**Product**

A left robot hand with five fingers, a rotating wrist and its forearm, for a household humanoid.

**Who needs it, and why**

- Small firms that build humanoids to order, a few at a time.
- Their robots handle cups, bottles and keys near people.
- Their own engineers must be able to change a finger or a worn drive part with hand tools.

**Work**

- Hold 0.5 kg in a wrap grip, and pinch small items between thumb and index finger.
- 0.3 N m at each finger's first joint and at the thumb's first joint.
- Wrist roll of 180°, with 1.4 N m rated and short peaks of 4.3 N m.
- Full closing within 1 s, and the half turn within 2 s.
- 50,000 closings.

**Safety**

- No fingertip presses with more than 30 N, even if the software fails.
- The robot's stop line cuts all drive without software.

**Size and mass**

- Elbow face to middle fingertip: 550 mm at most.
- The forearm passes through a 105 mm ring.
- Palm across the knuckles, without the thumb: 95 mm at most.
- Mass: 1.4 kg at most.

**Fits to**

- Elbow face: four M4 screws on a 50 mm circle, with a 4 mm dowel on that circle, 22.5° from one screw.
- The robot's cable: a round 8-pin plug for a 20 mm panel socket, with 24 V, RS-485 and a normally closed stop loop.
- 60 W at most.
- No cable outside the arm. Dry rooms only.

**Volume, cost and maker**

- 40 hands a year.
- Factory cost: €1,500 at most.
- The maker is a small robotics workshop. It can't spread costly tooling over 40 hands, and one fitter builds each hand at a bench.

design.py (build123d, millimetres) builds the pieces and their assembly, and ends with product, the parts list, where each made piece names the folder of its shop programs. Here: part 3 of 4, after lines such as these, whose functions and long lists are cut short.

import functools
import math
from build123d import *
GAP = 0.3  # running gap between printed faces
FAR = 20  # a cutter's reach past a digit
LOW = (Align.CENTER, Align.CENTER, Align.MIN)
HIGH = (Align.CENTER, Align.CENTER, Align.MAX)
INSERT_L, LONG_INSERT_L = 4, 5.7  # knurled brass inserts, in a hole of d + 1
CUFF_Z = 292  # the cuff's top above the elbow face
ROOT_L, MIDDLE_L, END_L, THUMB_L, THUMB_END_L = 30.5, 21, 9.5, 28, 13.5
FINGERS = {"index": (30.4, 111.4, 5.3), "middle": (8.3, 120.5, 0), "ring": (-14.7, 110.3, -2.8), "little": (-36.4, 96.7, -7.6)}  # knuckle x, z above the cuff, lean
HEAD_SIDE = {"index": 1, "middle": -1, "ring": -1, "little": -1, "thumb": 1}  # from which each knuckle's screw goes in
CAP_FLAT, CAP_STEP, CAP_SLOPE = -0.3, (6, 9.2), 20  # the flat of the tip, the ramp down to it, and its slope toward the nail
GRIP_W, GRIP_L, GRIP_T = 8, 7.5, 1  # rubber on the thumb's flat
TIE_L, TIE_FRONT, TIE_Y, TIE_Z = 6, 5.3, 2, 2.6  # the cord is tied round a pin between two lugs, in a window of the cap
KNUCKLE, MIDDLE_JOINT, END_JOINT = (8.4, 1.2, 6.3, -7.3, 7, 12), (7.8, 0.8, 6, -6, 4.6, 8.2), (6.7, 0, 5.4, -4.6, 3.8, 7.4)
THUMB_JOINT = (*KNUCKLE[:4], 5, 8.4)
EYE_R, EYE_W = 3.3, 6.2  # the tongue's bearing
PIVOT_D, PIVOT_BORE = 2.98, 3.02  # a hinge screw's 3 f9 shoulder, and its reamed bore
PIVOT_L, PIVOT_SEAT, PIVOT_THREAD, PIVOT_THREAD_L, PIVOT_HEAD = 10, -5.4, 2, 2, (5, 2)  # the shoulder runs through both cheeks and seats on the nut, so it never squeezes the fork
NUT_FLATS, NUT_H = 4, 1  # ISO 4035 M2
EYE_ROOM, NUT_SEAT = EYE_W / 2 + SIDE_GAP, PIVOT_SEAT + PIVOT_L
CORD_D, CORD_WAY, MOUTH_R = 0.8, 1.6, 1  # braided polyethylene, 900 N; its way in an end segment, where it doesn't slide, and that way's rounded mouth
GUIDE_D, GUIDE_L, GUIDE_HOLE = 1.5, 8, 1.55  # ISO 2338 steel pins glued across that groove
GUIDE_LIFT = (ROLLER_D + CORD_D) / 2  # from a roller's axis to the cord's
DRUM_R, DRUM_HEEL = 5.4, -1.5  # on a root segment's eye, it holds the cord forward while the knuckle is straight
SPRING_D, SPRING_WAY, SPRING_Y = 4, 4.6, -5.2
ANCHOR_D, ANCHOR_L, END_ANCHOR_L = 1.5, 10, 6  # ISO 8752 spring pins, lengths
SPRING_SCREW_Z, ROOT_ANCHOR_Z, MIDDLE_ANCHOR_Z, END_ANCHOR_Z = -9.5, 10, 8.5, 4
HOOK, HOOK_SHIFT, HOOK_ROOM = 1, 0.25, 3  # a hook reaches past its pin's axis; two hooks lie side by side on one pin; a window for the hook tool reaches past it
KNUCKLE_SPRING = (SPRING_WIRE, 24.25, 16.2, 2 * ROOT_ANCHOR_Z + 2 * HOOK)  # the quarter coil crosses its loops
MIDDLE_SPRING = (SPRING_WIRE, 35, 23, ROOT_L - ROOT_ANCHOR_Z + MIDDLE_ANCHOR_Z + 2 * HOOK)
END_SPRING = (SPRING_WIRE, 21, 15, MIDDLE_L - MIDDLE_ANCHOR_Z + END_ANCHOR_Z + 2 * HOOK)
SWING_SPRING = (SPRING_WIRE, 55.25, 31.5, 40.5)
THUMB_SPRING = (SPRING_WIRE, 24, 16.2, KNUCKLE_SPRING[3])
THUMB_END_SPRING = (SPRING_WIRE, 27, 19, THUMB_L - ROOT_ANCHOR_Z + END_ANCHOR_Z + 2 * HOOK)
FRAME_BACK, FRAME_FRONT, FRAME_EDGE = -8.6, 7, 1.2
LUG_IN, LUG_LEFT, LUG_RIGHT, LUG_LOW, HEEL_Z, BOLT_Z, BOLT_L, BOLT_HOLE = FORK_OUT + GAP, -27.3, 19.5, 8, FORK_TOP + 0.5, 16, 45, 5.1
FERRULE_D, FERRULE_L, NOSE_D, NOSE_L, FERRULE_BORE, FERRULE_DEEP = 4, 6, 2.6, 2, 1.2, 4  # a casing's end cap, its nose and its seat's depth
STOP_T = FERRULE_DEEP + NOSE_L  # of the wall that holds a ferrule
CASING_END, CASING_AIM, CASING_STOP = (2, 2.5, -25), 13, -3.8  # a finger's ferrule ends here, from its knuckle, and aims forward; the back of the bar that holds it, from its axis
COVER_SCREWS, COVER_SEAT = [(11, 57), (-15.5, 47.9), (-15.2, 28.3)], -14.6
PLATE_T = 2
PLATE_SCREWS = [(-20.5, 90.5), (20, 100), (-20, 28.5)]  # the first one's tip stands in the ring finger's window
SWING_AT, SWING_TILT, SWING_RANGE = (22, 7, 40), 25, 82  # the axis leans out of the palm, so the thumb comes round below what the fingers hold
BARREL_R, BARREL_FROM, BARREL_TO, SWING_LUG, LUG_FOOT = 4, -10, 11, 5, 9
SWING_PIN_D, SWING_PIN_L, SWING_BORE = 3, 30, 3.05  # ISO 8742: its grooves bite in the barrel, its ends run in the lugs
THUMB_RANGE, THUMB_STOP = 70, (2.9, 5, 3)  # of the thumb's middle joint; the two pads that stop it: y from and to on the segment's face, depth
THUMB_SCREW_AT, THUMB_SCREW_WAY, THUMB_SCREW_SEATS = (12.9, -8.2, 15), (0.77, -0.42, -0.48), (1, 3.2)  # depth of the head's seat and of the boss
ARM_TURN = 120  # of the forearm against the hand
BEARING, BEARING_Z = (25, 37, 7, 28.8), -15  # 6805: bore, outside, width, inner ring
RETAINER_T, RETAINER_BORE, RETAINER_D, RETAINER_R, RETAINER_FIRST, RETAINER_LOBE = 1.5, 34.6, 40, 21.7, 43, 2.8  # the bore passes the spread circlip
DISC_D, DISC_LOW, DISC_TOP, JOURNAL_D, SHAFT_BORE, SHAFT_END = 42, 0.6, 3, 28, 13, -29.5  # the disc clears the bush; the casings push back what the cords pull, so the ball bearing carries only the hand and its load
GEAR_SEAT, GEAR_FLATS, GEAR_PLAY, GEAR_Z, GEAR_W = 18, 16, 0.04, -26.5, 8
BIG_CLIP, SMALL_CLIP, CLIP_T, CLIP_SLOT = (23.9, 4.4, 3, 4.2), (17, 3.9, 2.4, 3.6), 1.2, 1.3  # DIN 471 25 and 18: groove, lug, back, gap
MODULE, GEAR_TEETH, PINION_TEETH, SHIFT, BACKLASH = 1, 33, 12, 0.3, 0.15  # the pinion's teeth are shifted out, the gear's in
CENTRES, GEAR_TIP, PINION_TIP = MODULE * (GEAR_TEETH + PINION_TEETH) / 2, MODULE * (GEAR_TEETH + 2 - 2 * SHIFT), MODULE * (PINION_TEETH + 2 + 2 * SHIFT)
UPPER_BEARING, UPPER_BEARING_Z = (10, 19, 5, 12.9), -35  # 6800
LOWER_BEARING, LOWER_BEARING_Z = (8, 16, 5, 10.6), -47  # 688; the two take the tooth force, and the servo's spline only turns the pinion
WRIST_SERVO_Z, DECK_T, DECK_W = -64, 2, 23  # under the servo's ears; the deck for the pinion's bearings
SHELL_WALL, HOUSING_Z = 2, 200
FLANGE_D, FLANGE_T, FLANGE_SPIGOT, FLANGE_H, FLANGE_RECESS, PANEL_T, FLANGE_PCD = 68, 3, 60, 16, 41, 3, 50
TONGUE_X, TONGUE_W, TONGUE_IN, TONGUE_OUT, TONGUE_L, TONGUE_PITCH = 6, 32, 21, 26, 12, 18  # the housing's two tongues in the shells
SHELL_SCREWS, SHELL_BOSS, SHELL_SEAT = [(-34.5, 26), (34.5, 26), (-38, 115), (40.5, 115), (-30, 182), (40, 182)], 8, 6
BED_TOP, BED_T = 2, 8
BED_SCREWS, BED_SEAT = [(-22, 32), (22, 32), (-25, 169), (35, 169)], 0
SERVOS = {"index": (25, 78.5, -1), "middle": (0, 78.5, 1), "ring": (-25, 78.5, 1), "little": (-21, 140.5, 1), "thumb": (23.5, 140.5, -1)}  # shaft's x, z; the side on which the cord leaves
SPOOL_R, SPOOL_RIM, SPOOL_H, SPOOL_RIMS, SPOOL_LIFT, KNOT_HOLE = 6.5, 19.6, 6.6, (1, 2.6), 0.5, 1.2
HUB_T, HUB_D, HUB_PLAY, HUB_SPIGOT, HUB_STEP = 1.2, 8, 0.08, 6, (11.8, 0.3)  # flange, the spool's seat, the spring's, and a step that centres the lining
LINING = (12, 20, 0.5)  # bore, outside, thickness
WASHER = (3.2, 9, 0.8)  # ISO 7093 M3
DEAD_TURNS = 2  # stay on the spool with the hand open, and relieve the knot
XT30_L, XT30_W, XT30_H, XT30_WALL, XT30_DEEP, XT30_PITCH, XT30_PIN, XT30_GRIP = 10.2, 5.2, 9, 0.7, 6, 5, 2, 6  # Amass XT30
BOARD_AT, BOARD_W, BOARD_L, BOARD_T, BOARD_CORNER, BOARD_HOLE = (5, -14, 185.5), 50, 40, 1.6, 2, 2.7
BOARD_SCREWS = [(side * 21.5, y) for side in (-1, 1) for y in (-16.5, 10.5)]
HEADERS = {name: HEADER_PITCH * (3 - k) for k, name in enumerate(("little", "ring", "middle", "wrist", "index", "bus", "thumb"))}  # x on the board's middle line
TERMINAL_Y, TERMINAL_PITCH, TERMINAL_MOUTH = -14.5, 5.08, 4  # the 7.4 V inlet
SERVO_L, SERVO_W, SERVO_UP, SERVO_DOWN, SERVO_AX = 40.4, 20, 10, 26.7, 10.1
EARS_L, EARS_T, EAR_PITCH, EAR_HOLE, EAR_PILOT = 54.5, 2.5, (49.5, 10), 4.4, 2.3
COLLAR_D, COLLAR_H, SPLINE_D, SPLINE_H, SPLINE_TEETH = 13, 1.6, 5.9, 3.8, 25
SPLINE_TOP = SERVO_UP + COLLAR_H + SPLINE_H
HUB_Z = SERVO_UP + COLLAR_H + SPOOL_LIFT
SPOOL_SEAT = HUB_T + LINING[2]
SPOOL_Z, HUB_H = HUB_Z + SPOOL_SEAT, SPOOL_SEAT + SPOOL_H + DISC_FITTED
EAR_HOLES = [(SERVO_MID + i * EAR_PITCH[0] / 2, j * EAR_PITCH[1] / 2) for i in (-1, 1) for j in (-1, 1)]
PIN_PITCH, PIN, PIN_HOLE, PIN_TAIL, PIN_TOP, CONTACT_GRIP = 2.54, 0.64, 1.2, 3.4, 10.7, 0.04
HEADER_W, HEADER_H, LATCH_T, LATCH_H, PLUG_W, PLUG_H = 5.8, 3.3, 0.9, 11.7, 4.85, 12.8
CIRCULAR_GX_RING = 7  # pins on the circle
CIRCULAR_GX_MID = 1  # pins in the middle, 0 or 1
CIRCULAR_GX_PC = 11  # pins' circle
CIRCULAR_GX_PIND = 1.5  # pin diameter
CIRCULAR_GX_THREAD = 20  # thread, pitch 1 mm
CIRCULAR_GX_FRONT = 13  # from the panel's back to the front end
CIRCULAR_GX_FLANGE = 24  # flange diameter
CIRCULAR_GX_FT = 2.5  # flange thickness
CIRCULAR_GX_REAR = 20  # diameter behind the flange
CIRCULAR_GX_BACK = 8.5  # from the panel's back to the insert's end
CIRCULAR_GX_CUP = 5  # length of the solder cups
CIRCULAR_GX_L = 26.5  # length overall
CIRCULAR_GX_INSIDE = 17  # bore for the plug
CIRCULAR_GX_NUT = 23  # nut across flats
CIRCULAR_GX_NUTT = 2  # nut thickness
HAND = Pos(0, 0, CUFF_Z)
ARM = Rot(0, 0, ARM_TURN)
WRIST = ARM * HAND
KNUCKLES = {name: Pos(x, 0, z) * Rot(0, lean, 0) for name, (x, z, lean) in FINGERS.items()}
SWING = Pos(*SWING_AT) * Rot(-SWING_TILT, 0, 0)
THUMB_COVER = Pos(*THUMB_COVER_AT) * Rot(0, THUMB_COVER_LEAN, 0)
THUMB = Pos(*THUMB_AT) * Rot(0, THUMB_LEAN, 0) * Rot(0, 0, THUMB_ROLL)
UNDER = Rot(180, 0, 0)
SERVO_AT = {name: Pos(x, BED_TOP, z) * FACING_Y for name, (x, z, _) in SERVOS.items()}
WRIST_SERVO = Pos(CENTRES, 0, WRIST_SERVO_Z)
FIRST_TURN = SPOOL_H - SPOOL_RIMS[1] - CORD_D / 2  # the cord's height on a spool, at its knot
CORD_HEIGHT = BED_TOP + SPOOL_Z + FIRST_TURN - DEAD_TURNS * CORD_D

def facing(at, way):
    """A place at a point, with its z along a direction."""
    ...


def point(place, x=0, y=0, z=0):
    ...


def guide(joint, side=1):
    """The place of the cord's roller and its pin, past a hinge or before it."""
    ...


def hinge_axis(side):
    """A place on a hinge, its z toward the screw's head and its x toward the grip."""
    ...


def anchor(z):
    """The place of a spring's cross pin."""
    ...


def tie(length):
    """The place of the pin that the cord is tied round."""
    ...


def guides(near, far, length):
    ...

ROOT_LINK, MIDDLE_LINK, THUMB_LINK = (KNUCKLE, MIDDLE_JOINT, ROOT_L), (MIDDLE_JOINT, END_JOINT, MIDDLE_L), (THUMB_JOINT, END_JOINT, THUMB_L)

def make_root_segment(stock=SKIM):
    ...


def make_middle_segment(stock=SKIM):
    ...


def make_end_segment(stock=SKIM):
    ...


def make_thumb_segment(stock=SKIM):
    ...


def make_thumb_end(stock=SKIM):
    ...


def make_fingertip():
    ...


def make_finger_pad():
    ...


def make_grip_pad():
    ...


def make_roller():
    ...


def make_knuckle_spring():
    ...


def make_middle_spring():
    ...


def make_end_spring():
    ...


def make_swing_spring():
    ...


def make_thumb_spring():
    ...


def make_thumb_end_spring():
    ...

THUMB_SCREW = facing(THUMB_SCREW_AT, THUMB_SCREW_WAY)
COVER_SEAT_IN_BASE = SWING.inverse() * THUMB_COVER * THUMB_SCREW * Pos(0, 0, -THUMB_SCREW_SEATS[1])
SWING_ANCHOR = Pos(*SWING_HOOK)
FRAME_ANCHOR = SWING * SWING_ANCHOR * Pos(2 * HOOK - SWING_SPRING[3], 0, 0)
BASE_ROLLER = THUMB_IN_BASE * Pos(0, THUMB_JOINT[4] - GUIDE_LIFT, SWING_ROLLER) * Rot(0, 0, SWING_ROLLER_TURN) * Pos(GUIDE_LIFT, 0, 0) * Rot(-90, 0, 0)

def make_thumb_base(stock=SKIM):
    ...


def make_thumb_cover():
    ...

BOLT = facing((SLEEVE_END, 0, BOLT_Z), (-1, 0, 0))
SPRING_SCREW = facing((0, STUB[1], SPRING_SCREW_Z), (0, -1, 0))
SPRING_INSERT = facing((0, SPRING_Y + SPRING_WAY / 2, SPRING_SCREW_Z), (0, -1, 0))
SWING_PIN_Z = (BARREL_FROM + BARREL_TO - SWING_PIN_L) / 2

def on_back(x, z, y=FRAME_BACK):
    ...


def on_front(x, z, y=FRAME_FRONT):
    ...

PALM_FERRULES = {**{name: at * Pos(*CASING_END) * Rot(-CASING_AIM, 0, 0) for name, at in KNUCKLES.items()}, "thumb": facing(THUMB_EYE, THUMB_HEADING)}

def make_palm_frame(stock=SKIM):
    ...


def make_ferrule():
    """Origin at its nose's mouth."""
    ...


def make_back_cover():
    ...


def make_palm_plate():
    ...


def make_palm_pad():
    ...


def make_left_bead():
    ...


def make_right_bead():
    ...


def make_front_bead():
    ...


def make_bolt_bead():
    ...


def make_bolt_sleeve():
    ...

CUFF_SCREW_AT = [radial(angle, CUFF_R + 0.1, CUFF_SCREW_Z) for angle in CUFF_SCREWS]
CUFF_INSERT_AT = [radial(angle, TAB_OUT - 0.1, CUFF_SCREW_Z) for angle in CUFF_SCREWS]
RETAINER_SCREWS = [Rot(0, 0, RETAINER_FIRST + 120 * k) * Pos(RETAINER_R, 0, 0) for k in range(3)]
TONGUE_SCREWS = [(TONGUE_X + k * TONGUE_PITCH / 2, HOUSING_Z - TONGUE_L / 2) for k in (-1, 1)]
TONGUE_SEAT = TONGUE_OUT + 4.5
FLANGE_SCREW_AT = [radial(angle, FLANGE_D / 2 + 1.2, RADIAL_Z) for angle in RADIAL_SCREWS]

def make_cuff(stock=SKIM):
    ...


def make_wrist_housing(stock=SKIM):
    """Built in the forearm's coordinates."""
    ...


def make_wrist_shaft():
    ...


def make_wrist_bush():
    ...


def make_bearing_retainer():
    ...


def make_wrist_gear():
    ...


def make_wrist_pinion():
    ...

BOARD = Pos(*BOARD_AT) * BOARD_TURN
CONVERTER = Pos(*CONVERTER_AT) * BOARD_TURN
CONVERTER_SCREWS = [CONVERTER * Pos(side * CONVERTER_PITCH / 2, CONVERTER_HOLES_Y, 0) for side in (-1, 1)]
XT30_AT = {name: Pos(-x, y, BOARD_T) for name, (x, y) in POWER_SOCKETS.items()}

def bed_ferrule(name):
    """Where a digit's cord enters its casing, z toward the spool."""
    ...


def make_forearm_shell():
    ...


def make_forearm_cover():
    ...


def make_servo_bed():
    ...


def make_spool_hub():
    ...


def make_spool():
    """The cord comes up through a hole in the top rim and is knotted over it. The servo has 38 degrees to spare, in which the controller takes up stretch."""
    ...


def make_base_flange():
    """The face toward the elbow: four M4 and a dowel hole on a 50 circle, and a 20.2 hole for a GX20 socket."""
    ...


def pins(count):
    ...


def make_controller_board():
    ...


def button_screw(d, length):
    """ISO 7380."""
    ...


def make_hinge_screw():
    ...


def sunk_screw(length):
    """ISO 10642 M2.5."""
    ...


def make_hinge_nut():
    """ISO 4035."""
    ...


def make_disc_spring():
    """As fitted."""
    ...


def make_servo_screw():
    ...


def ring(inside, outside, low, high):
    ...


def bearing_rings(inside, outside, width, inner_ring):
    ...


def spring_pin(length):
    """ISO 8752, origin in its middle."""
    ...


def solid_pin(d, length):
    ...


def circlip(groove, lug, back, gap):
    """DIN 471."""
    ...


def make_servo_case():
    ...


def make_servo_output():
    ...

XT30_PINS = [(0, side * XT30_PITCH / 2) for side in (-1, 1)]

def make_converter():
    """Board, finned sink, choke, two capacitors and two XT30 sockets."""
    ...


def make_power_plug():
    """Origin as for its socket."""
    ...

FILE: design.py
def header(count):
    """Origin on the board's top; the wall on +x keys and latches the plug."""
    with BuildPart() as body:
        Box(HEADER_W, count * PIN_PITCH, HEADER_H, align=LOW)
        with Locations((HEADER_W / 2 - LATCH_T / 2, 0, 0)):
            Box(LATCH_T, (count - 1) * PIN_PITCH, LATCH_H, align=LOW)
        with Locations([(0, y, -PIN_TAIL) for y in pins(count)]):
            Box(PIN, PIN, PIN_TAIL + PIN_TOP, align=LOW)
    return body.part


def plug(count):
    """Origin as for its header."""
    with BuildPart() as body:
        with BuildSketch(Plane.XY.offset(HEADER_H)):
            Rectangle(HEADER_W, count * PIN_PITCH + 0.5)
            with Locations((HEADER_W / 2, 0)):
                Rectangle(2 * (HEADER_W - PLUG_W), (count - 1) * PIN_PITCH + 0.3, mode=Mode.SUBTRACT)
        extrude(amount=PLUG_H)
        with Locations([(0, y, 0) for y in pins(count)]):
            Box(PIN - CONTACT_GRIP, PIN - CONTACT_GRIP, PIN_TOP + 0.3, align=LOW, mode=Mode.SUBTRACT)
        with Locations([(0, y, HEADER_H + PLUG_H) for y in pins(count)]):
            Box(2.4, 1.8, 3, align=HIGH, mode=Mode.SUBTRACT)
    return body.part


def make_circular_gx_shell():
    with BuildPart() as shell:
        with BuildSketch(Plane.XY.offset(-CIRCULAR_GX_BACK)):
            Circle(CIRCULAR_GX_REAR / 2)
        extrude(amount=CIRCULAR_GX_BACK)
        with BuildSketch(Plane.XY.offset(-CIRCULAR_GX_FT)):
            Circle(CIRCULAR_GX_FLANGE / 2)
        extrude(amount=CIRCULAR_GX_FT)
        with BuildSketch():
            Circle(CIRCULAR_GX_THREAD / 2)
        extrude(amount=CIRCULAR_GX_FRONT)
        chamfer(shell.faces().sort_by(Axis.Z)[-1].edges(), 0.4)
        Cylinder(CIRCULAR_GX_INSIDE / 2, 3 * CIRCULAR_GX_L, mode=Mode.SUBTRACT)
        with Locations((0, CIRCULAR_GX_INSIDE / 2, 0)):  # the slot for the plug's key
            Box(2.2, 1.2, CIRCULAR_GX_FRONT + 1, align=(Align.CENTER, Align.CENTER, Align.MIN), mode=Mode.SUBTRACT)
    return shell.part


def make_circular_gx_insert():
    with BuildPart() as insert:
        with Locations((0, 0, -CIRCULAR_GX_BACK)):
            Cylinder(CIRCULAR_GX_INSIDE / 2 - 0.03, CIRCULAR_GX_BACK + 1, align=(Align.CENTER, Align.CENTER, Align.MIN))
        with PolarLocations(CIRCULAR_GX_PC / 2, CIRCULAR_GX_RING, start_angle=90 + 180 / CIRCULAR_GX_RING):
            Cylinder(CIRCULAR_GX_PIND / 2 + 0.03, 3 * CIRCULAR_GX_L, mode=Mode.SUBTRACT)
        if CIRCULAR_GX_MID:
            Cylinder(CIRCULAR_GX_PIND / 2 + 0.03, 3 * CIRCULAR_GX_L, mode=Mode.SUBTRACT)
    return insert.part


def make_circular_gx_pins():
    with BuildPart() as pins:
        with BuildSketch(Plane.XY.offset(-CIRCULAR_GX_BACK - CIRCULAR_GX_CUP)) as ends:
            with PolarLocations(CIRCULAR_GX_PC / 2, CIRCULAR_GX_RING, start_angle=90 + 180 / CIRCULAR_GX_RING):
                Circle(CIRCULAR_GX_PIND / 2)
            if CIRCULAR_GX_MID:
                Circle(CIRCULAR_GX_PIND / 2)
        extrude(amount=CIRCULAR_GX_L - 2)
        chamfer(pins.faces().group_by(Axis.Z)[-1].edges(), 0.2 * CIRCULAR_GX_PIND)
        with BuildSketch(Plane.XY.offset(-CIRCULAR_GX_BACK - CIRCULAR_GX_CUP)):  # hollow ends for the solder
            with PolarLocations(CIRCULAR_GX_PC / 2, CIRCULAR_GX_RING, start_angle=90 + 180 / CIRCULAR_GX_RING):
                Circle(0.32 * CIRCULAR_GX_PIND)
            if CIRCULAR_GX_MID:
                Circle(0.32 * CIRCULAR_GX_PIND)
        extrude(amount=CIRCULAR_GX_CUP - 0.5, mode=Mode.SUBTRACT)
    return pins.part


def make_circular_gx_nut():
    with BuildPart() as nut:
        with BuildSketch(Plane.XY.offset(2)):
            RegularPolygon(CIRCULAR_GX_NUT / 2, 6, major_radius=False)
            Circle(CIRCULAR_GX_THREAD / 2 + 0.04, mode=Mode.SUBTRACT)
        extrude(amount=CIRCULAR_GX_NUTT)
    return nut.part


# ---------------------------------------------------------------- where the copies stand
DIGITS = [*FINGERS, "thumb"]
NUMBER = {name: k + 1 for k, name in enumerate(DIGITS)}
ROOTS = {**{name: HAND * at for name, at in KNUCKLES.items()}, "thumb": HAND * THUMB}
MIDDLES = {name: ROOTS[name] * Pos(0, 0, ROOT_L) for name in FINGERS}
ENDS = {**{name: at * Pos(0, 0, MIDDLE_L) for name, at in MIDDLES.items()}, "thumb": ROOTS["thumb"] * Pos(0, 0, THUMB_L)}
TIPS = {name: at * Pos(0, 0, THUMB_END_L if name == "thumb" else END_L) for name, at in ENDS.items()}
BASE = HAND * SWING
GRIP = Pos(0, CAP_FLAT, CAP_STEP[1]) * Rot(CAP_SLOPE, 0, 0) * on_front(0, GRIP_L / 2 + GAP, 0)
OUTPUTS = {name: ARM * SERVO_AT[name] * Rot(0, 0, 90 + side * 90) for name, (_, _, side) in SERVOS.items()}
HUBS = {name: at * Pos(0, 0, HUB_Z) for name, at in OUTPUTS.items()}
SPOOLS = {name: at * Pos(0, 0, SPOOL_SEAT) for name, at in HUBS.items()}
FERRULES = [*(ARM * bed_ferrule(name) for name in DIGITS), *(HAND * PALM_FERRULES[name] for name in DIGITS)]
POWER_PLUGS = {name: ARM * CONVERTER * at for name, at in XT30_AT.items()}
GUIDES = [*(at * each for name, at in ROOTS.items() for each in guides(*(THUMB_LINK if name == "thumb" else ROOT_LINK))),
          *(at * each for at in MIDDLES.values() for each in guides(*MIDDLE_LINK)), ROOTS["thumb"] * guide(THUMB_JOINT, -1), BASE * BASE_ROLLER]
PINION = WRIST * Pos(CENTRES, 0, 0) * Rot(0, 0, 180 / PINION_TEETH)
SOCKET = ARM * Pos(0, 0, FLANGE_H) * UNDER
HEADER_AT = {name: ARM * BOARD * Pos(x, 0, BOARD_T) for name, x in HEADERS.items()}
SHELL_ENDS = {side: [ARM * p for p in FLANGE_SCREW_AT if p.position.Y * side > 0] + [ARM * facing((x, side * TONGUE_SEAT, z), (0, side, 0)) for x, z in TONGUE_SCREWS] for side in (-1, 1)}


def hinge_screw(at, side=-1):
    return at * hinge_axis(side) * Pos(0, 0, -PIVOT_SEAT)


def hinge_nut(at, side=-1):
    return at * hinge_axis(side) * Pos(0, 0, -NUT_SEAT - NUT_H)


def hooked(at, z, shift, turn=90):
    """The place of a spring whose first hook lies round the cross pin at z, or unturned round a knuckle's screw."""
    return at * Pos(shift * HOOK_SHIFT, SPRING_Y, z - HOOK) * Rot(0, 0, turn)

def body(name, part):
    """The bodies of a digit: 0 what carries it, 1 to 3 its links."""
    links = ("palm", "thumb base", "thumb segment", "thumb end") if name == "thumb" else ("palm", f"{name} root", f"{name} middle", f"{name} end")
    return links[part]


# each spring: its place and the two bodies that it joins
SPRINGS = {
    "Knuckle spring": [(hooked(ROOTS[n], -ROOT_ANCHOR_Z, -1, 0), body(n, 0), body(n, 1)) for n in FINGERS],
    "Swing spring": [(HAND * FRAME_ANCHOR * Pos(-HOOK, 0, 0) * Rot(0, 90, 0), "palm", "thumb base")],
    "Thumb spring": [(hooked(ROOTS["thumb"], -ROOT_ANCHOR_Z, -1), "thumb base", "thumb segment")],
    "Thumb end spring": [(hooked(ROOTS["thumb"], ROOT_ANCHOR_Z, 1), "thumb segment", "thumb end")],
    "Middle spring": [(hooked(ROOTS[n], ROOT_ANCHOR_Z, 1), body(n, 1), body(n, 2)) for n in FINGERS],
    "End spring": [(hooked(MIDDLES[n], MIDDLE_ANCHOR_Z, -1), body(n, 2), body(n, 3)) for n in FINGERS]}
FITTED = {"Knuckle spring": KNUCKLE_SPRING[3], "Swing spring": SWING_SPRING[3], "Thumb spring": THUMB_SPRING[3], "Thumb end spring": THUMB_END_SPRING[3], "Middle spring": MIDDLE_SPRING[3], "End spring": END_SPRING[3]}


def xyz(vector):
    return [round(v, 3) for v in vector]


def way(place, x=0, y=0, z=1):
    """A direction of a place, in the product."""
    return xyz((point(place, x, y, z) - place.position).normalized())


def via(on, place, at, heading=(0, 0, 1)):
    """A point of a cable."""
    return [on, xyz(point(place, *at)), way(place, *heading)]


def copies(name, first, last=None):
    return [f"{name}-{k}" for k in range(first, (last or first) + 1)]


def put(names, place, heading=(0, 0, 1), travel=20):
    return {"put": [names] if isinstance(names, str) else names, "from": way(place, *heading), "travel": travel}


def group(name, first, *steps):
    return {"group": name, "steps": [{"put": [first] if isinstance(first, str) else first}, *steps]}


def hinge(name, on, moves, place, axis, span):
    return {"name": name, "type": "hinge", "on": on, "moves": moves, "at": xyz(place.position), "axis": way(place, *axis), "range": span}


# ---------------------------------------------------------------- cords, casings and leads
BUNDLE = {"little": (-2, -3, 2.8), "ring": (-1, -1.4, 0.6), "middle": (0, 1.4, 0.6), "index": (1, 3, 2.8), "thumb": (2, 0, 4.4)}  # place in the row, and x, y in the wrist's bore
ROW_PITCH, ROW_Y, ARM_ROW_Y = 2.6, 4.1, 15.5  # the row in front of the wrist bolt, and beside the wrist servo
CASING_BENDS = {  # in the palm; the thumb's passes in front of that row
    "little": [((-16.5, 2.8, 40), (-0.7, 0, 0.7)), ((-26.5, 2.6, 50), (-0.6, -0.1, 0.8))], "ring": [((-3.2, 3, 32), (-0.1, 0, 1)), ((-8, 2.5, 54), (-0.2, 0, 1))],
    "middle": [((0.2, 3, 32), (0.05, 0, 1)), ((6.5, 2.5, 62), (0.2, 0, 1))], "index": [((3, 3, 32), (0.15, 0, 1)), ((13, 2.5, 56.3), (0.7, 0, 1)), ((21.6, 2.5, 63.7), (1.5, 0, 1))],
    "thumb": [((-4.4, 7.1, 16), (-0.07, 0.2, 1))]}


def casing(name):
    rank, x, y = BUNDLE[name]
    first, last = ARM * bed_ferrule(name), HAND * PALM_FERRULES[name]
    inside, outside = -NOSE_L - 1.5, -NOSE_L - FERRULE_L - 0.5
    in_palm = CASING_BENDS[name] if name == "thumb" else [((rank * ROW_PITCH, ROW_Y, BOLT_Z + 1), (0, 0, 1)), *CASING_BENDS[name]]
    lift = ROW_PITCH * (name == "thumb")
    return [*(via("forearm", first, (0, 0, z), (0, 0, -1)) for z in (inside, outside)),
            via("forearm", ARM, (rank * ROW_PITCH, ARM_ROW_Y + lift, HOUSING_Z + 15)), via("forearm", WRIST, (rank * ROW_PITCH - lift, 12.2 + lift, WRIST_SERVO_Z + 12), (0, -0.36, 1)),
            via("forearm", WRIST, (x, y, SHAFT_END + 2), (0, -0.1, 1)), via("palm", HAND * Rot(0, 0, ARM_TURN / 2), (x, y, SHAFT_END / 2 + 1), (y / 14, -x / 14, 1)),
            via("palm", HAND, (x, y, DISC_TOP - 2)), *(via("palm", HAND, *bend) for bend in in_palm), *(via("palm", last, (0, 0, z)) for z in (outside, inside))]


def behind_guide(on, at, joint, side):
    return via(on, at * guide(joint, side), (0, -GUIDE_LIFT, 0), (-1, 0, 0))


def over_hinge(name, part, at, joint):
    return [behind_guide(body(name, part - 1), at, joint, -1), via(body(name, part - 1), at, (0, EYE_R + CORD_D / 2, 0)), behind_guide(body(name, part), at, joint, 1)]


def through_digit(name):
    """The cord from its ferrule in the palm to the pin that it is tied round."""
    at, mouth = ROOTS[name], HAND * PALM_FERRULES[name]
    if name == "thumb":
        roller = BASE * BASE_ROLLER
        span = point(roller, -GUIDE_LIFT) - mouth.position
        points = [via("palm", Pos(), mouth.position, span), via("thumb base", Pos(), point(roller, -GUIDE_LIFT), span), *over_hinge(name, 2, at, THUMB_JOINT)]
    else:
        points = [via("palm", mouth, (0, 0, 0), (0, -0.08, 1)), via("palm", at, (CASING_END[0] / 8, DRUM_R + CORD_D / 2, -1), (-0.07, 0.13, 1)), behind_guide(body(name, 1), at, KNUCKLE, 1),
                  *over_hinge(name, 2, MIDDLES[name], MIDDLE_JOINT)]
    return points + [behind_guide(body(name, 2), ENDS[name], END_JOINT, -1), via(body(name, 2), ENDS[name], (0, (PIVOT_BORE + CORD_D) / 2 + 0.05, 0)),
                     via(body(name, 3), ENDS[name], (0, CORD_D - 0.1, EYE_R + MOUTH_R)), via(body(name, 3), TIPS[name], (0, TIE_Y - (ANCHOR_D + CORD_D) / 2 - 0.1, TIE_Z))]


def cord(name):
    x, z, side = SERVOS[name]
    mouth = bed_ferrule(name).position
    slant = math.atan2(mouth.X - x - side * SPOOL_R, mouth.Z - z)
    leaves = Vector(x + side * SPOOL_R * math.cos(slant), CORD_HEIGHT, z - side * SPOOL_R * math.sin(slant))
    wound = [via(f"{name} spool", SPOOLS[name] * Rot(0, 0, -side * 45 * k), (0, -SPOOL_R, FIRST_TURN - CORD_D * k / 8), (-side, 0, 0)) for k in range(8 * DEAD_TURNS)]
    return [*wound, *(via("forearm", ARM, at, mouth - leaves) for at in (leaves, mouth)), *casing(name), *through_digit(name)]


LEAD_D, SUPPLY_D, OUTPUT_D, WIRE_BEND = 1.3, 2, 2.5, 7.5  # wires of 0.34, 0.75 and 1.5 mm2, and the radius of the thick ones
LEAD_Y = BED_TOP + 4 - SERVO_DOWN
SERVO_GAP = SERVOS["index"][0] / 2  # between the far row's cases
FAR_ROW, NEAR_ROW = ((z + SERVO_AX - SERVO_L, z + SERVO_AX) for z in (SERVOS["index"][1], SERVOS["thumb"][1]))
LEAD_LANES = {"ring": -5.5, "middle": -0.5, "index": 6, "bus": 11.5}  # between the near row's cases


def in_arm(*points):
    return [via("forearm", ARM, *each) for each in points]


def into_plug(name, pin):
    return [via("forearm", HEADER_AT[name], (0, pin, HEADER_H + PLUG_H + high), (0, 0, -1)) for high in (0.5, -2)]


def to_header(name, pin):
    """Up between bed and board, and in an arch down into the plug."""
    x, (_, y, z) = BOARD_AT[0] - 1.08 * HEADERS[name] + pin / 2, BOARD_AT
    edge = z - BOARD_L / 2
    return in_arm(((x, y + 4.8, edge - 0.2), (0, 0.8, 0.6)), ((x, y + 16, edge + 4.5), (0, 1, 0.15)), ((x - pin / 4, y + 25.5 + pin / 2, z - 8 + pin / 2),)) + into_plug(name, pin)


def servo_lead(name, pin):
    x, z, _ = SERVOS[name]
    beside = pin * LEAD_D / PIN_PITCH
    lane = [((LEAD_LANES[name] + beside, LEAD_Y, at),) for at in NEAR_ROW] if name in LEAD_LANES else []
    return in_arm(((x + beside, LEAD_Y, z + SERVO_AX - 1),), ((x + beside, LEAD_Y, z + SERVO_AX + 1),), *lane) + to_header(name, pin)


def wrist_lead(pin):
    x, z, beside = CENTRES + SERVO_AX, CUFF_Z + WRIST_SERVO_Z + 4 - SERVO_DOWN, pin * LEAD_D / PIN_PITCH
    return in_arm(((x - 1, beside, z), (1, 0, 0)), ((x + 4.7, beside, z - 6), (0, 0, -1)), ((x - 4, 5 + beside, z - 12 + beside), (-1, 0.4, 0)), ((BOARD_AT[0] + 8, 11, z - 15 + pin), (-1, 0, -0.4))) + into_plug("wrist", pin)


def from_cup(number):
    """Out of a solder cup of the socket; pin 8 is the middle one."""
    cup = SOCKET * Rot(0, 0, 90 + 360 * (number - 0.5) / CIRCULAR_GX_RING) * Pos(CIRCULAR_GX_PC / 2 * (number <= CIRCULAR_GX_RING), 0, 0)
    return via("forearm", cup, (0, 0, -CIRCULAR_GX_BACK - CIRCULAR_GX_CUP), (0, 0, -1))


def bend(start, heading, centre, angle):
    """A wire's arc in the forearm, in steps of 45 degrees."""
    arm, ahead = Vector(start) - Vector(centre), Vector(heading) * (Vector(start) - Vector(centre)).length
    return in_arm(*((Vector(centre) + arm * math.cos(a) + ahead * math.sin(a), ahead * math.cos(a) - arm * math.sin(a)) for a in map(math.radians, range(0, angle + 1, 45))))


def on_power_plug(name, along):
    return point(CONVERTER * XT30_AT[name], 0, along, XT30_H + XT30_GRIP)


def supply_wire(rank, number):
    """In a loop, which is the slack for unplugging, to the converter's inlet; two wires share each contact."""
    cup = point(ARM.inverse(), *from_cup(number)[1])
    end = on_power_plug("in", XT30_PINS[rank < 2][1] + SUPPLY_D * (0.5 - rank % 2))
    radius = WIRE_BEND - cup.Y / 4
    top = Vector(cup.X, 13 + 3 * rank, cup.Z + radius)
    return [*bend(cup, (0, 0, 1), cup + (0, radius, 0), 90), *bend(top, (0, 1, 0), (top + Vector(end.X, top.Y, end.Z)) / 2, 180), *in_arm((end, (0, -1, 0)))]


def output_wire(side):
    """From the converter's outlet, between the servos, to the board's terminal."""
    x, y, lane = BOARD_AT[0] + side * TERMINAL_PITCH / 2, BOARD_AT[1] + BOARD_T + TERMINAL_MOUTH, -11.5 - 1.5 * side
    start = on_power_plug("out", side * XT30_PITCH / 2)
    rise = WIRE_BEND + OUTPUT_D * (1 - side) / 2
    back = Vector(start.X, (start.Y + rise + lane) / 2, start.Z + rise + 9)
    return [*bend(start, (0, 1, 0), start + (0, 0, rise), 90),
            *in_arm((back, (0, -1.2, 1)), ((-SERVO_GAP, lane, back.Z + 10),), ((-SERVO_GAP, lane, FAR_ROW[1] + 1),),
                    ((x, y, NEAR_ROW[0] + 5),), ((x, y, BOARD_AT[2] + TERMINAL_Y - 4),))]


def bus_wire(rank, number):
    y = -10 - 1.5 * rank
    return [from_cup(number), *in_arm(*(((SERVO_GAP, y, z),) for z in (FAR_ROW[0] - 0.5, FAR_ROW[1] + 1)), *(((LEAD_LANES["bus"], y - 3, z),) for z in NEAR_ROW)), *to_header("bus", pins(4)[rank])]


UP, DOWN, BACK, FRONT, LEFT, RIGHT = (0, 0, 1), (0, 0, -1), (0, -1, 0), (0, 1, 0), (-1, 0, 0), (1, 0, 0)


def hinge_steps(k, at, side=-1):
    return [put(f"Hinge nut-{k}", at, (-side, 0, 0)), put(f"Hinge screw-{k}", at, (side, 0, 0))]


def guide_steps(numbers, at):
    return [put([f"Roller-{k}" for k in numbers], at, FRONT), put([f"Guide pin-{k}" for k in numbers], at, RIGHT)]


def guide_copies(first, last):
    return [*copies("Guide pin", first, last), *copies("Roller", first, last)]


def finger_steps(name):
    """A finger is built aside from its tip inward, so each cross pin takes one slack spring and one that a hook tool pulls to it through the window."""
    k, at = NUMBER[name], ROOTS[name]
    return [group(name, f"End segment-{k}", put(f"End spring-{k}", at, DOWN), put([f"Hook pin-{k}", f"Tie pin-{k}"], at, LEFT),
                  put(f"Middle segment-{k}", at, DOWN, 30), *hinge_steps(9 + k, at), put(f"Middle spring-{k}", at, DOWN, 40), put(f"Anchor pin-{5 + k}", at, LEFT),
                  put(f"Root segment-{k}", at, DOWN, 40), *hinge_steps(5 + k, at), put(f"Knuckle spring-{k}", at, DOWN, 30), put(f"Anchor pin-{k}", at, LEFT),
                  *guide_steps([2 * k - 1, 2 * k, 2 * k + 9, 2 * k + 10], at), put(f"Fingertip-{k}", at), put(f"Finger pad-{k}", at, FRONT))]


def finger_on_palm(name):
    k, at = NUMBER[name], ROOTS[name]
    return [put(f"Hinge nut-{k}", at, FRONT), put(f"@{name}", at, travel=30), put(f"Hinge screw-{k}", at, (HEAD_SIDE[name], 0, 0)), put(f"Spring screw-{k}", at, BACK)]


def ferrule_step(k):
    """Into its seat along its axis, from the open side."""
    at = FERRULES[k - 1]
    return {"put": [f"Ferrule-{k}"], "path": [xyz(point(at, 0, 0, -STOP_T - 2.5) - at.position), xyz(point(ARM if k <= len(DIGITS) else Pos(), 0, FAR, 0))]}


CLUTCH = ("Spool hub", "Clutch lining", "Spool", "Disc spring", "Spool washer", "Spool screw")


def servo_steps(name):
    k, at = NUMBER[name], SPOOLS[name]
    return [put([f"Servo-{k}", f"Servo output-{k}"], at, travel=50), put(copies("Servo screw", 4 * k - 3, 4 * k), at, travel=30), *(put(f"{piece}-{k}", at) for piece in CLUTCH)]


if __name__ == "__main__":
    root, middle, end, tip, pad = make_root_segment(), make_middle_segment(), make_end_segment(), make_fingertip(), make_finger_pad()
    knuckle_spring, middle_spring, end_spring = make_knuckle_spring(), make_middle_spring(), make_end_spring()
    pivot, anchor_pin, hook_pin = make_hinge_screw(), spring_pin(ANCHOR_L), spring_pin(END_ANCHOR_L)
    nut, tie_pin, guide_pin, ferrule = make_hinge_nut(), solid_pin(ANCHOR_D, TIE_L), solid_pin(GUIDE_D, GUIDE_L), make_ferrule()
    m3x10, m25x6, m25x8 = button_screw(3, 10), button_screw(2.5, 6), button_screw(2.5, 8)
    sunk10, sunk8, tapping = sunk_screw(10), sunk_screw(8), make_servo_screw()
    insert3, insert25, long_insert25 = ring(3, 4, -INSERT_L, 0), ring(2.5, 3.5, -INSERT_L, 0), ring(2.5, 3.5, -LONG_INSERT_L, 0)
    servo, output, spool, hub, roller = make_servo_case(), make_servo_output(), make_spool(), make_spool_hub(), make_roller()
    lining, disc_spring, washer = ring(*LINING[:2], 0, LINING[2]), make_disc_spring(), ring(*WASHER[:2], 0, WASHER[2])
    servo_header, servo_plug, power_plug = header(3), plug(3), make_power_plug()
    inner, outer = bearing_rings(*BEARING)
    upper_inner, upper_outer = bearing_rings(*UPPER_BEARING)
    lower_inner, lower_outer = bearing_rings(*LOWER_BEARING)
    assembly = Compound(children=[
        ARM * make_base_flange(),  # Base flange-1
        SOCKET * make_circular_gx_shell(),  # Socket shell-1
        SOCKET * make_circular_gx_insert(),  # Socket insert-1
        SOCKET * make_circular_gx_pins(),  # Socket pins-1
        SOCKET * Pos(0, 0, PANEL_T - CIRCULAR_GX_NUTT) * make_circular_gx_nut(),  # Socket nut-1
        ARM * make_forearm_shell(),  # Forearm shell-1
        ARM * make_forearm_cover(),  # Forearm cover-1
        *[at * sunk10 for side in (-1, 1) for at in SHELL_ENDS[side]],  # Shell end screw
        *[ARM * facing((x, side * TONGUE_OUT, z), (0, side, 0)) * insert25 for side in (-1, 1) for x, z in TONGUE_SCREWS],  # Tongue insert
        *[ARM * on_front(x, z, SHELL_SEAT) * m3x10 for x, z in SHELL_SCREWS],  # Shell screw
        *[ARM * on_front(x, z, 0) * insert3 for x, z in SHELL_SCREWS],  # Shell insert
        ARM * make_servo_bed(),  # Servo bed-1
        *[ARM * on_front(x, z, BED_SEAT) * m3x10 for x, z in BED_SCREWS],  # Bed screw
        *[ARM * on_front(x, z, BED_TOP - BED_T) * insert3 for x, z in BED_SCREWS],  # Bed insert
        *[ARM * SERVO_AT[name] * servo for name in DIGITS],  # Servo
        *[at * output for at in OUTPUTS.values()],  # Servo output
        WRIST * WRIST_SERVO * servo,  # Wrist servo-1
        PINION * Pos(0, 0, WRIST_SERVO_Z) * output,  # Wrist servo output-1
        *[ARM * SERVO_AT[name] * Pos(x, y, EARS_T) * tapping for name in DIGITS for x, y in EAR_HOLES],  # Servo screw
        *[WRIST * WRIST_SERVO * Pos(x, y, 0) * UNDER * tapping for x, y in EAR_HOLES],  # Servo screw
        *[at * hub for at in HUBS.values()],  # Spool hub
        *[at * Pos(0, 0, HUB_T) * lining for at in HUBS.values()],  # Clutch lining
        *[at * spool for at in SPOOLS.values()],  # Spool
        *[at * Pos(0, 0, SPOOL_H) * disc_spring for at in SPOOLS.values()],  # Disc spring
        *[at * Pos(0, 0, HUB_H) * washer for at in HUBS.values()],  # Spool washer
        *[at * Pos(0, 0, HUB_H + WASHER[2]) * m3x10 for at in HUBS.values()],  # Spool screw
        *[at * ferrule for at in FERRULES],  # Ferrule
        ARM * CONVERTER * make_converter(),  # Converter-1
        *[ARM * at * Pos(0, 0, BOARD_T) * m25x6 for at in CONVERTER_SCREWS],  # Converter screw
        *[ARM * at * insert25 for at in CONVERTER_SCREWS],  # Converter insert
        *[at * power_plug for at in POWER_PLUGS.values()],  # Power plug
        ARM * BOARD * make_controller_board(),  # Controller board-1
        *[HEADER_AT[name] * servo_header for name in (*DIGITS, "wrist")],  # Servo header
        *[HEADER_AT[name] * servo_plug for name in (*DIGITS, "wrist")],  # Servo plug
        HEADER_AT["bus"] * header(4),  # Bus header-1
        HEADER_AT["bus"] * plug(4),  # Bus plug-1
        *[ARM * BOARD * Pos(x, y, BOARD_T) * m25x6 for x, y in BOARD_SCREWS],  # Board screw
        *[ARM * BOARD * Pos(x, y, 0) * insert25 for x, y in BOARD_SCREWS],  # Board insert
        ARM * make_wrist_housing(),  # Wrist housing-1
        WRIST * Pos(CENTRES, 0, UPPER_BEARING_Z) * upper_outer,  # Pinion bearing outer ring-1
        WRIST * Pos(CENTRES, 0, UPPER_BEARING_Z) * upper_inner,  # Pinion bearing inner ring-1
        WRIST * Pos(CENTRES, 0, LOWER_BEARING_Z) * lower_outer,  # Lower pinion bearing outer ring-1
        WRIST * Pos(CENTRES, 0, LOWER_BEARING_Z) * lower_inner,  # Lower pinion bearing inner ring-1
        PINION * make_wrist_pinion(),  # Wrist pinion-1
        WRIST * make_cuff(),  # Cuff-1
        *[WRIST * at * sunk8 for at in CUFF_SCREW_AT],  # Cuff screw
        *[WRIST * at * insert25 for at in CUFF_INSERT_AT],  # Cuff insert
        WRIST * make_wrist_bush(),  # Wrist bush-1
        WRIST * Pos(0, 0, BEARING_Z) * outer,  # Wrist bearing outer ring-1
        WRIST * Pos(0, 0, BEARING_Z) * inner,  # Wrist bearing inner ring-1
        WRIST * Pos(0, 0, BEARING_Z - RETAINER_T) * make_bearing_retainer(),  # Bearing retainer-1
        *[WRIST * Pos(0, 0, BEARING_Z - RETAINER_T) * at * UNDER * m25x8 for at in RETAINER_SCREWS],  # Retainer screw
        *[WRIST * Pos(0, 0, BEARING_Z) * at * UNDER * long_insert25 for at in RETAINER_SCREWS],  # Retainer insert
        HAND * make_wrist_shaft(),  # Wrist shaft-1
        HAND * Pos(0, 0, BEARING_Z - CLIP_T) * circlip(*BIG_CLIP),  # Bearing circlip-1
        HAND * Pos(0, 0, GEAR_Z) * make_wrist_gear(),  # Wrist gear-1
        HAND * Pos(0, 0, GEAR_Z - CLIP_T) * circlip(*SMALL_CLIP),  # Gear circlip-1
        HAND * make_palm_frame(),  # Palm frame-1
        HAND * BOLT * make_bolt_sleeve(),  # Bolt sleeve-1
        HAND * BOLT * button_screw(5, BOLT_L),  # Wrist bolt-1
        HAND * make_left_bead(),  # Left bead-1
        HAND * make_right_bead(),  # Right bead-1
        HAND * make_front_bead(),  # Front bead-1
        HAND * make_bolt_bead(),  # Bolt bead-1
        HAND * make_back_cover(),  # Back cover-1
        *[HAND * on_back(x, z, COVER_SEAT) * m3x10 for x, z in COVER_SCREWS],  # Cover screw
        *[HAND * on_back(x, z) * insert3 for x, z in COVER_SCREWS],  # Cover insert
        HAND * make_palm_plate(),  # Palm plate-1
        HAND * make_palm_pad(),  # Palm pad-1
        *[HAND * on_front(x, z, FRAME_FRONT + PLATE_T) * sunk8 for x, z in PLATE_SCREWS],  # Plate screw
        *[HAND * on_front(x, z) * insert25 for x, z in PLATE_SCREWS],  # Plate insert
        *[ROOTS[name] * root for name in FINGERS],  # Root segment
        *[MIDDLES[name] * middle for name in FINGERS],  # Middle segment
        *[ENDS[name] * end for name in FINGERS],  # End segment
        BASE * make_thumb_base(),  # Thumb base-1
        BASE * Pos(0, 0, SWING_PIN_Z) * solid_pin(SWING_PIN_D, SWING_PIN_L),  # Swing pin-1
        HAND * THUMB_COVER * make_thumb_cover(),  # Thumb cover-1
        HAND * THUMB_COVER * THUMB_SCREW * Pos(0, 0, -THUMB_SCREW_SEATS[0]) * m25x6,  # Thumb cover screw-1
        BASE * COVER_SEAT_IN_BASE * insert25,  # Thumb cover insert-1
        ROOTS["thumb"] * make_thumb_segment(),  # Thumb segment-1
        ENDS["thumb"] * make_thumb_end(),  # Thumb end-1
        *[at * tip for at in TIPS.values()],  # Fingertip
        *[TIPS[name] * pad for name in FINGERS],  # Finger pad
        TIPS["thumb"] * GRIP * make_grip_pad(),  # Grip pad-1
        *[hinge_screw(at, HEAD_SIDE[name]) * pivot for name, at in ROOTS.items()],  # Hinge screw
        *[hinge_screw(at) * pivot for at in (*MIDDLES.values(), *ENDS.values())],  # Hinge screw
        *[hinge_nut(at, HEAD_SIDE[name]) * nut for name, at in ROOTS.items()],  # Hinge nut
        *[hinge_nut(at) * nut for at in (*MIDDLES.values(), *ENDS.values())],  # Hinge nut
        *[at * Pos(0, 0, -GUIDE_L / 2) * guide_pin for at in GUIDES],  # Guide pin
        *[at * roller for at in GUIDES],  # Roller
        *[at * tie(0) * Pos(0, 0, -TIE_L / 2) * tie_pin for at in TIPS.values()],  # Tie pin
        *[ROOTS[name] * SPRING_SCREW * sunk10 for name in FINGERS],  # Spring screw
        *[ROOTS[name] * SPRING_INSERT * insert25 for name in FINGERS],  # Spring insert
        *[at * anchor(ROOT_ANCHOR_Z) * anchor_pin for at in ROOTS.values()],  # Anchor pin
        *[at * anchor(MIDDLE_ANCHOR_Z) * anchor_pin for at in MIDDLES.values()],  # Anchor pin
        ROOTS["thumb"] * anchor(-ROOT_ANCHOR_Z) * anchor_pin,  # Anchor pin-10
        BASE * SWING_ANCHOR * anchor_pin,  # Anchor pin-11
        HAND * on_back(FRAME_ANCHOR.position.X, FRAME_ANCHOR.position.Z, FRAME_BACK + ANCHOR_L / 2) * anchor_pin,  # Anchor pin-12
        *[at * anchor(END_ANCHOR_Z) * hook_pin for at in ENDS.values()],  # Hook pin
        *[at * knuckle_spring for at, _, _ in SPRINGS["Knuckle spring"]],  # Knuckle spring
        *[at * middle_spring for at, _, _ in SPRINGS["Middle spring"]],  # Middle spring
        *[at * end_spring for at, _, _ in SPRINGS["End spring"]],  # End spring
        SPRINGS["Swing spring"][0][0] * make_swing_spring(),  # Swing spring-1
        SPRINGS["Thumb spring"][0][0] * make_thumb_spring(),  # Thumb spring-1
        SPRINGS["Thumb end spring"][0][0] * make_thumb_end_spring(),  # Thumb end spring-1
    ])

    BLACK = "#303032 plastic"
    SERVO = "hobby servo standard 65 g, digital, 270 deg, 3.2 N m, 7.4 V, with potentiometer"
    LONG_SERVO = "hobby servo standard 65 g, digital, multi-turn 540 deg, 3.2 N m, 7.4 V, with geared potentiometer"
    BEADS = ("Left bead", "Right bead", "Front bead", "Bolt bead")
    SOCKET_NAME = "GX aviation connector, 20 mm panel socket, 8 pins, 250 V, 5 A"
    made = lambda name, material, finish: {name: {"folder": name.lower().replace(" ", "_"), "material": material, "finish": finish}}
    thread = lambda male, d, pitch, start, stop: {"male": male, "d": d, "pitch": pitch, "from": list(start), "to": list(stop)}
    printed = ("Forearm shell", "Forearm cover", "Wrist housing", "Cuff", "Palm frame", "Back cover", "Palm plate", "Root segment", "Middle segment", "End segment", "Thumb base", "Thumb cover", "Thumb segment", "Thumb end", "Fingertip")
    standard = {"ISO10642 M2.5x10": ("Shell end screw",), "ISO10642 M2.5x8": ("Cuff screw", "Plate screw"), "ISO7380 M3x10": ("Shell screw", "Bed screw", "Cover screw", "Spool screw"),
                "ISO7380 M2.5x6": ("Converter screw", "Board screw", "Thumb cover screw"), "ISO7380 M2.5x8": ("Retainer screw",), "ISO7380 M5x45": ("Wrist bolt",),
                "TAPPING 2.9x9.5": ("Servo screw",), "ISO2338 1.5x6": ("Tie pin",), "ISO2338 1.5x8": ("Guide pin",), "ISO4035 M2": ("Hinge nut",),
                "INSERT M2.5x5.7": ("Retainer insert",), "INSERT M3x4": ("Shell insert", "Bed insert", "Cover insert"),
                "INSERT M2.5x4": ("Tongue insert", "Converter insert", "Board insert", "Cuff insert", "Plate insert", "Thumb cover insert", "Spring insert"),
                "BEARING 6805": ("Wrist bearing outer ring", "Wrist bearing inner ring"), "BEARING 6800": ("Pinion bearing outer ring", "Pinion bearing inner ring"),
                "BEARING 688": ("Lower pinion bearing outer ring", "Lower pinion bearing inner ring")}
    inserts = [("Tongue insert", 4, "Wrist housing-1"), ("Shell insert", 6, "Forearm shell-1"), ("Bed insert", 4, "Forearm shell-1"), ("Board insert", 4, "Forearm shell-1"), ("Converter insert", 2, "Forearm shell-1"),
               ("Cuff insert", 3, "Cuff-1"), ("Retainer insert", 3, "Cuff-1"), ("Cover insert", 3, "Palm frame-1"), ("Plate insert", 3, "Palm frame-1"), ("Spring insert", 4, "Palm frame-1"), ("Thumb cover insert", 1, "Thumb base-1")]
    pinned = [*copies("Root segment", 1, 4), "Thumb segment-1", *copies("Middle segment", 1, 4), "Thumb base-1", "Thumb base-1", "Palm frame-1"]
    guided = [*(link for link in pinned[:9] for _ in range(2)), "Thumb base-1", "Thumb base-1"]
    end_links = [*copies("End segment", 1, 4), "Thumb end-1"]
    BEND, FINGER_STROKE, THUMB_STROKE = 90, 26.3, 21.7  # a finger joint's range; the cord that a digit takes up with all three joints at their ends
    # where a digit stands in its work once its first joint is at its end: its second and third joints, and the cord taken up; the others curl, while index and thumb pinch:
    # the index's dome stands on the middle of the thumb's pad, whose normal passes 42, 17 and 8.5 mm from the index's joints, in the ratio of its cord's levers, so the pinch needs no friction
    CLOSED = {**{name: (72, 72, 23.2) for name in FINGERS}, "index": (35, 3, 16.6), "thumb": (43, 3, 14.7)}
    spool_turn = lambda stroke: round(math.degrees(stroke / SPOOL_R))
    chain = lambda name: ("swing", "middle joint", "end joint") if name == "thumb" else ("knuckle", "middle joint", "end joint")
    PAYLOAD, WRIST_TORQUE, DIGIT_TORQUE = 0.5, 1.4, 0.3
    WRIST_ROLL, thumb = 90, ROOTS["thumb"]

    product = {
        "name": "Five-finger humanoid robot hand with wrist and forearm",
        "yearly": 40,
        "part_of": "household humanoid robot",
        "stands": False,
        "mounted": ["Base flange-1"],
        "pieces": {
            **{name: entry for piece in printed for name, entry in made(piece, "PA12", BLACK).items()},
            **made("Servo bed", "PA12", "light grey plastic"),
            **{name: entry for piece in ("Spool", "Spool hub") for name, entry in made(piece, "aluminium 6061-T6", "dark grey anodised").items()},
            **made("Roller", "phosphor bronze", "bronze"),
            **made("Ferrule", "stainless steel 303", "stainless steel"),
            **made("Bolt sleeve", "aluminium 6061-T6", "black anodised"),
            **made("Palm pad", "rubber NBR", "black rubber"),
            **made("Finger pad", "rubber NBR", "black rubber"),
            **made("Grip pad", "rubber NBR", "black rubber"),
            **{name: entry for piece in SPRINGS for name, entry in made(piece, "spring steel", "steel").items()},
            **made("Wrist shaft", "aluminium 6061-T6", "black anodised"),
            **made("Wrist bush", "acetal (POM)", "white plastic"),
            **made("Wrist gear", "alloy steel 42CrMo4", "blackened steel"),

            **made("Wrist pinion", "alloy steel 42CrMo4", "blackened steel"),
            **made("Bearing retainer", "aluminium 5052-H32", "aluminium"),
            **made("Base flange", "aluminium 6061-T6", "aluminium"),
            **made("Controller board", "FR4", "green plastic"),
            **{name: {"bought": size} for size, names in standard.items() for name in names},
            "Spring screw": {"bought": "ISO10642 M2.5x10", "finish": "dark grey steel"},
            "Hinge screw": {"bought": "precision shoulder screw 3 f9 x 10, M2 x 2, socket head 5 x 2, with thread lock", "material": "stainless steel", "finish": "stainless steel", "grams": 0.85,
                            "threads": [thread(True, PIVOT_THREAD, 0.4, (0, 0, -PIVOT_L), (0, 0, -PIVOT_L - PIVOT_THREAD_L))]},
            "Swing pin": {"bought": "grooved pin ISO 8742 3 x 30, grooves in the middle third", "material": "steel", "finish": "steel", "grams": 1.6},
            "Anchor pin": {"bought": "slotted spring pin ISO 8752 1.5 x 10", "material": "spring steel", "finish": "steel", "grams": 0.08},
            "Hook pin": {"bought": "slotted spring pin ISO 8752 1.5 x 6", "material": "spring steel", "finish": "steel", "grams": 0.05},
            "Bearing circlip": {"bought": "shaft circlip DIN 471 25 x 1.2, groove 23.9 x 1.3", "material": "spring steel", "finish": "blackened spring steel", "grams": 1.8, "flexible": True},
            "Gear circlip": {"bought": "shaft circlip DIN 471 18 x 1.2, groove 17 x 1.3", "material": "spring steel", "finish": "blackened spring steel", "grams": 1.1, "flexible": True},
            **{name: {"bought": kind, "material": "pa6, glass-filled", "finish": "black plastic", "grams": 63.8} for name, kind in (("Servo", SERVO), ("Wrist servo", LONG_SERVO))},
            **{f"{name} output": {"bought": kind, "material": "brass", "finish": "brass", "grams": 1.2, "threads": [thread(False, 3, 0.5, (0, 0, SPLINE_TOP), (0, 0, SPLINE_TOP - SPLINE_H - 1))]}
               for name, kind in (("Servo", SERVO), ("Wrist servo", LONG_SERVO))},
            "Clutch lining": {"bought": "slip clutch friction washer 20 x 12 x 0.5, dry, friction 0.4", "material": "phenolic", "finish": "brown plastic", "grams": 0.2},
            "Disc spring": {"bought": "disc spring DIN 2093 B, 12.5 x 6.2 x 0.5, 0.85 free, 180 N at 0.71", "material": "spring steel 51CrV4", "finish": "blackened spring steel", "grams": 0.36, "flexible": True},
            "Spool washer": {"bought": "large washer ISO 7093 M3, 9 x 0.8", "material": "steel", "finish": "zinc steel", "grams": 0.35},
            "Converter": {"bought": "step-down converter module 24 V to 7.4 V, 10 A, 25 A peak, current-limiting, with heat sink and XT30 sockets", "material": "FR4", "finish": "blue plastic", "grams": 20},
            "Power plug": {"bought": "keyed plug Amass XT30U, 15 A, 30 A peak", "material": "PA66, gold-plated brass contacts", "finish": "yellow plastic", "grams": 1},
            "Socket shell": {"bought": SOCKET_NAME, "material": "zinc alloy, nickel plated", "finish": "nickel", "grams": 14.9, "threads": [thread(True, CIRCULAR_GX_THREAD, 1, (0, 0, 0), (0, 0, CIRCULAR_GX_FRONT))]},
            "Socket insert": {"bought": SOCKET_NAME, "material": "phenolic", "finish": "black plastic", "grams": 2.4},
            "Socket pins": {"bought": SOCKET_NAME, "material": "brass, silver plated", "finish": "brass", "grams": 2.22},
            "Socket nut": {"bought": SOCKET_NAME, "material": "brass, nickel plated", "finish": "nickel", "grams": 2.4, "threads": [thread(False, CIRCULAR_GX_THREAD, 1, (0, 0, 2), (0, 0, 4))]},
            **{f"{name} header": {"bought": f"polarised header Molex KK 254, {count} pins, 4 A", "material": "PA66, tinned brass pins", "finish": "white plastic", "grams": 0.15 * count} for name, count in (("Servo", 3), ("Bus", 4))},
            **{f"{name} plug": {"bought": f"crimp plug Molex KK 254, {count} contacts, 4 A", "material": "PA66", "finish": "white plastic", "grams": 0.2 * count} for name, count in (("Servo", 3), ("Bus", 4))},
            **{name: {"bought": "hot-melt adhesive resin (EVA), a bead", "material": "resin", "finish": "#ccd2e6 plastic", "grams": 0.3} for name in BEADS},
        },
        "bodies": {
            "forearm": [],
            "wrist pinion": ["Wrist pinion-1", "Wrist servo output-1", "Pinion bearing inner ring-1", "Lower pinion bearing inner ring-1"],
            "palm": ["Palm frame-1", "Wrist shaft-1", "Wrist gear-1", "Bearing circlip-1", "Gear circlip-1", "Wrist bearing inner ring-1", "Wrist bolt-1", "Bolt sleeve-1", *(f"{name}-1" for name in BEADS), "Back cover-1",
                     "Palm plate-1", "Palm pad-1", "Anchor pin-12", "Swing spring-1", *copies("Ferrule", 6, 10),
                     *(copy for name in ("Knuckle spring", "Hinge screw", "Hinge nut", "Spring screw", "Spring insert") for copy in copies(name, 1, 4)),
                     *(copy for name in ("Cover screw", "Cover insert", "Plate screw", "Plate insert") for copy in copies(name, 1, 3))],
            **{body(name, part): links for name in FINGERS for k in [NUMBER[name]] for part, links in (
                (1, [f"Root segment-{k}", f"Anchor pin-{k}", f"Hinge screw-{5 + k}", f"Hinge nut-{5 + k}", f"Middle spring-{k}", *guide_copies(2 * k - 1, 2 * k)]),
                (2, [f"Middle segment-{k}", f"Anchor pin-{5 + k}", f"Hinge screw-{9 + k}", f"Hinge nut-{9 + k}", f"End spring-{k}", *guide_copies(2 * k + 9, 2 * k + 10)]),
                (3, [f"End segment-{k}", f"Hook pin-{k}", f"Tie pin-{k}", f"Fingertip-{k}", f"Finger pad-{k}"]))},
            "thumb base": ["Thumb base-1", "Swing pin-1", "Thumb cover-1", "Thumb cover screw-1", "Thumb cover insert-1", "Hinge screw-5", "Hinge nut-5", "Anchor pin-10", "Anchor pin-11", *guide_copies(19, 20), "Thumb spring-1"],
            "thumb segment": ["Thumb segment-1", "Anchor pin-5", "Hinge screw-14", "Hinge nut-14", "Thumb end spring-1", *guide_copies(9, 10)],
            "thumb end": ["Thumb end-1", "Hook pin-5", "Tie pin-5", "Fingertip-5", "Grip pad-1"],
            **{f"{name} spool": [f"{piece}-{k}" for piece in ("Servo output", *CLUTCH)] for name, k in NUMBER.items()},
        },
        # The spools' screws (1 N m) and the wrist bolt (3 N m) are set with thread lock.
        "joins": [
            *([copy, seat, "press"] for name, count, seat in inserts for copy in copies(name, 1, count)),
            *([f"{name} pin-{k}", seat, how] for name, seats, how in (("Anchor", pinned, "press"), ("Guide", guided, "glue"), ("Hook", end_links, "press")) for k, seat in enumerate(seats, 1)),
            *([f"Fingertip-{k}", link, "glue"] for k, link in enumerate(end_links, 1)),
            *([rubber, f"Fingertip-{k}", "glue"] for k, rubber in enumerate([*copies("Finger pad", 1, 4), "Grip pad-1"], 1)),
            *([copy, seat, "glue"] for first, seat in ((1, "Servo bed-1"), (6, "Palm frame-1")) for copy in copies("Ferrule", first, first + 4)),
            ["Socket insert-1", "Socket shell-1", "crimp"], ["Swing pin-1", "Thumb base-1", "press"], ["Palm pad-1", "Palm plate-1", "glue"], ["Wrist bush-1", "Cuff-1", "press"],
            *(join for name, count in (("Servo", 6), ("Bus", 1)) for k in range(1, count + 1) for join in (
                [f"{name} header-{k}", "Controller board-1", "solder"], [f"{name} plug-{k}", f"{name} header-{k}", "press"])),
            *([copy, "Converter-1", "press"] for copy in copies("Power plug", 1, 2)),
            ["Wrist bearing outer ring-1", "Cuff-1", "press"], ["Wrist bearing inner ring-1", "Wrist shaft-1", "press"],
            *(join for name in ("Pinion bearing", "Lower pinion bearing") for join in ([f"{name} outer ring-1", "Wrist housing-1", "press"], [f"{name} inner ring-1", "Wrist pinion-1", "press"])),
            ["Left bead-1", "Wrist shaft-1", "glue"], ["Right bead-1", "Palm frame-1", "glue"], ["Front bead-1", "Wrist shaft-1", "glue"], ["Bolt bead-1", "Palm frame-1", "glue"],
        ],
        "joints": [
            hinge("wrist roll", "forearm", "palm", HAND, UP, [-WRIST_ROLL, WRIST_ROLL]),
            hinge("wrist servo", "forearm", "wrist pinion", PINION * Pos(0, 0, UPPER_BEARING_Z), UP, [side * WRIST_ROLL * GEAR_TEETH / PINION_TEETH for side in (-1, 1)]),
            *(hinge(f"{name} {joint}", body(name, k), body(name, k + 1), places[name], LEFT, [0, BEND]) for name in FINGERS for k, (joint, places) in enumerate((("knuckle", ROOTS), ("middle joint", MIDDLES), ("end joint", ENDS)))),
            hinge("thumb swing", "palm", "thumb base", BASE * Pos(0, 0, (BARREL_FROM + BARREL_TO) / 2), UP, [0, SWING_RANGE]),
            hinge("thumb middle joint", "thumb base", "thumb segment", thumb, LEFT, [0, THUMB_RANGE]),
            hinge("thumb end joint", "thumb segment", "thumb end", ENDS["thumb"], LEFT, [0, BEND]),
            *(hinge(f"{name} servo", "forearm", f"{name} spool", SPOOLS[name], (0, 0, SERVOS[name][2]), [0, spool_turn(THUMB_STROKE if name == "thumb" else FINGER_STROKE)]) for name in DIGITS),
        ],
        "stops": [*({"joint": "thumb swing", "at": at, "between": ["Thumb base-1", "Palm frame-1"]} for at in (0, SWING_RANGE)),
                  *({"joint": f"{name} servo", "at": 0, "between": [f"Spool-{k}", "Servo bed-1"]} for name, k in NUMBER.items())],
        # One cord crosses a digit's three joints. The springs let the first joint go first, so the thumb swings round before it curls; when a link meets the object or its stop, the next goes on.
        "couples": [
            {"follows": "wrist servo", "drive": "wrist roll", "ratio": -GEAR_TEETH / PINION_TEETH, "between": ["Wrist pinion-1", "Wrist gear-1"]},
            *({"follows": f"{name} {joint}", "drive": f"{name} {chain(name)[0]}", "ratio": angle / (SWING_RANGE if name == "thumb" else BEND), "cable": True} for name, (second, third, stroke) in CLOSED.items()
              for joint, angle in (("middle joint", second), ("end joint", third), ("servo", spool_turn(stroke)))),
        ],
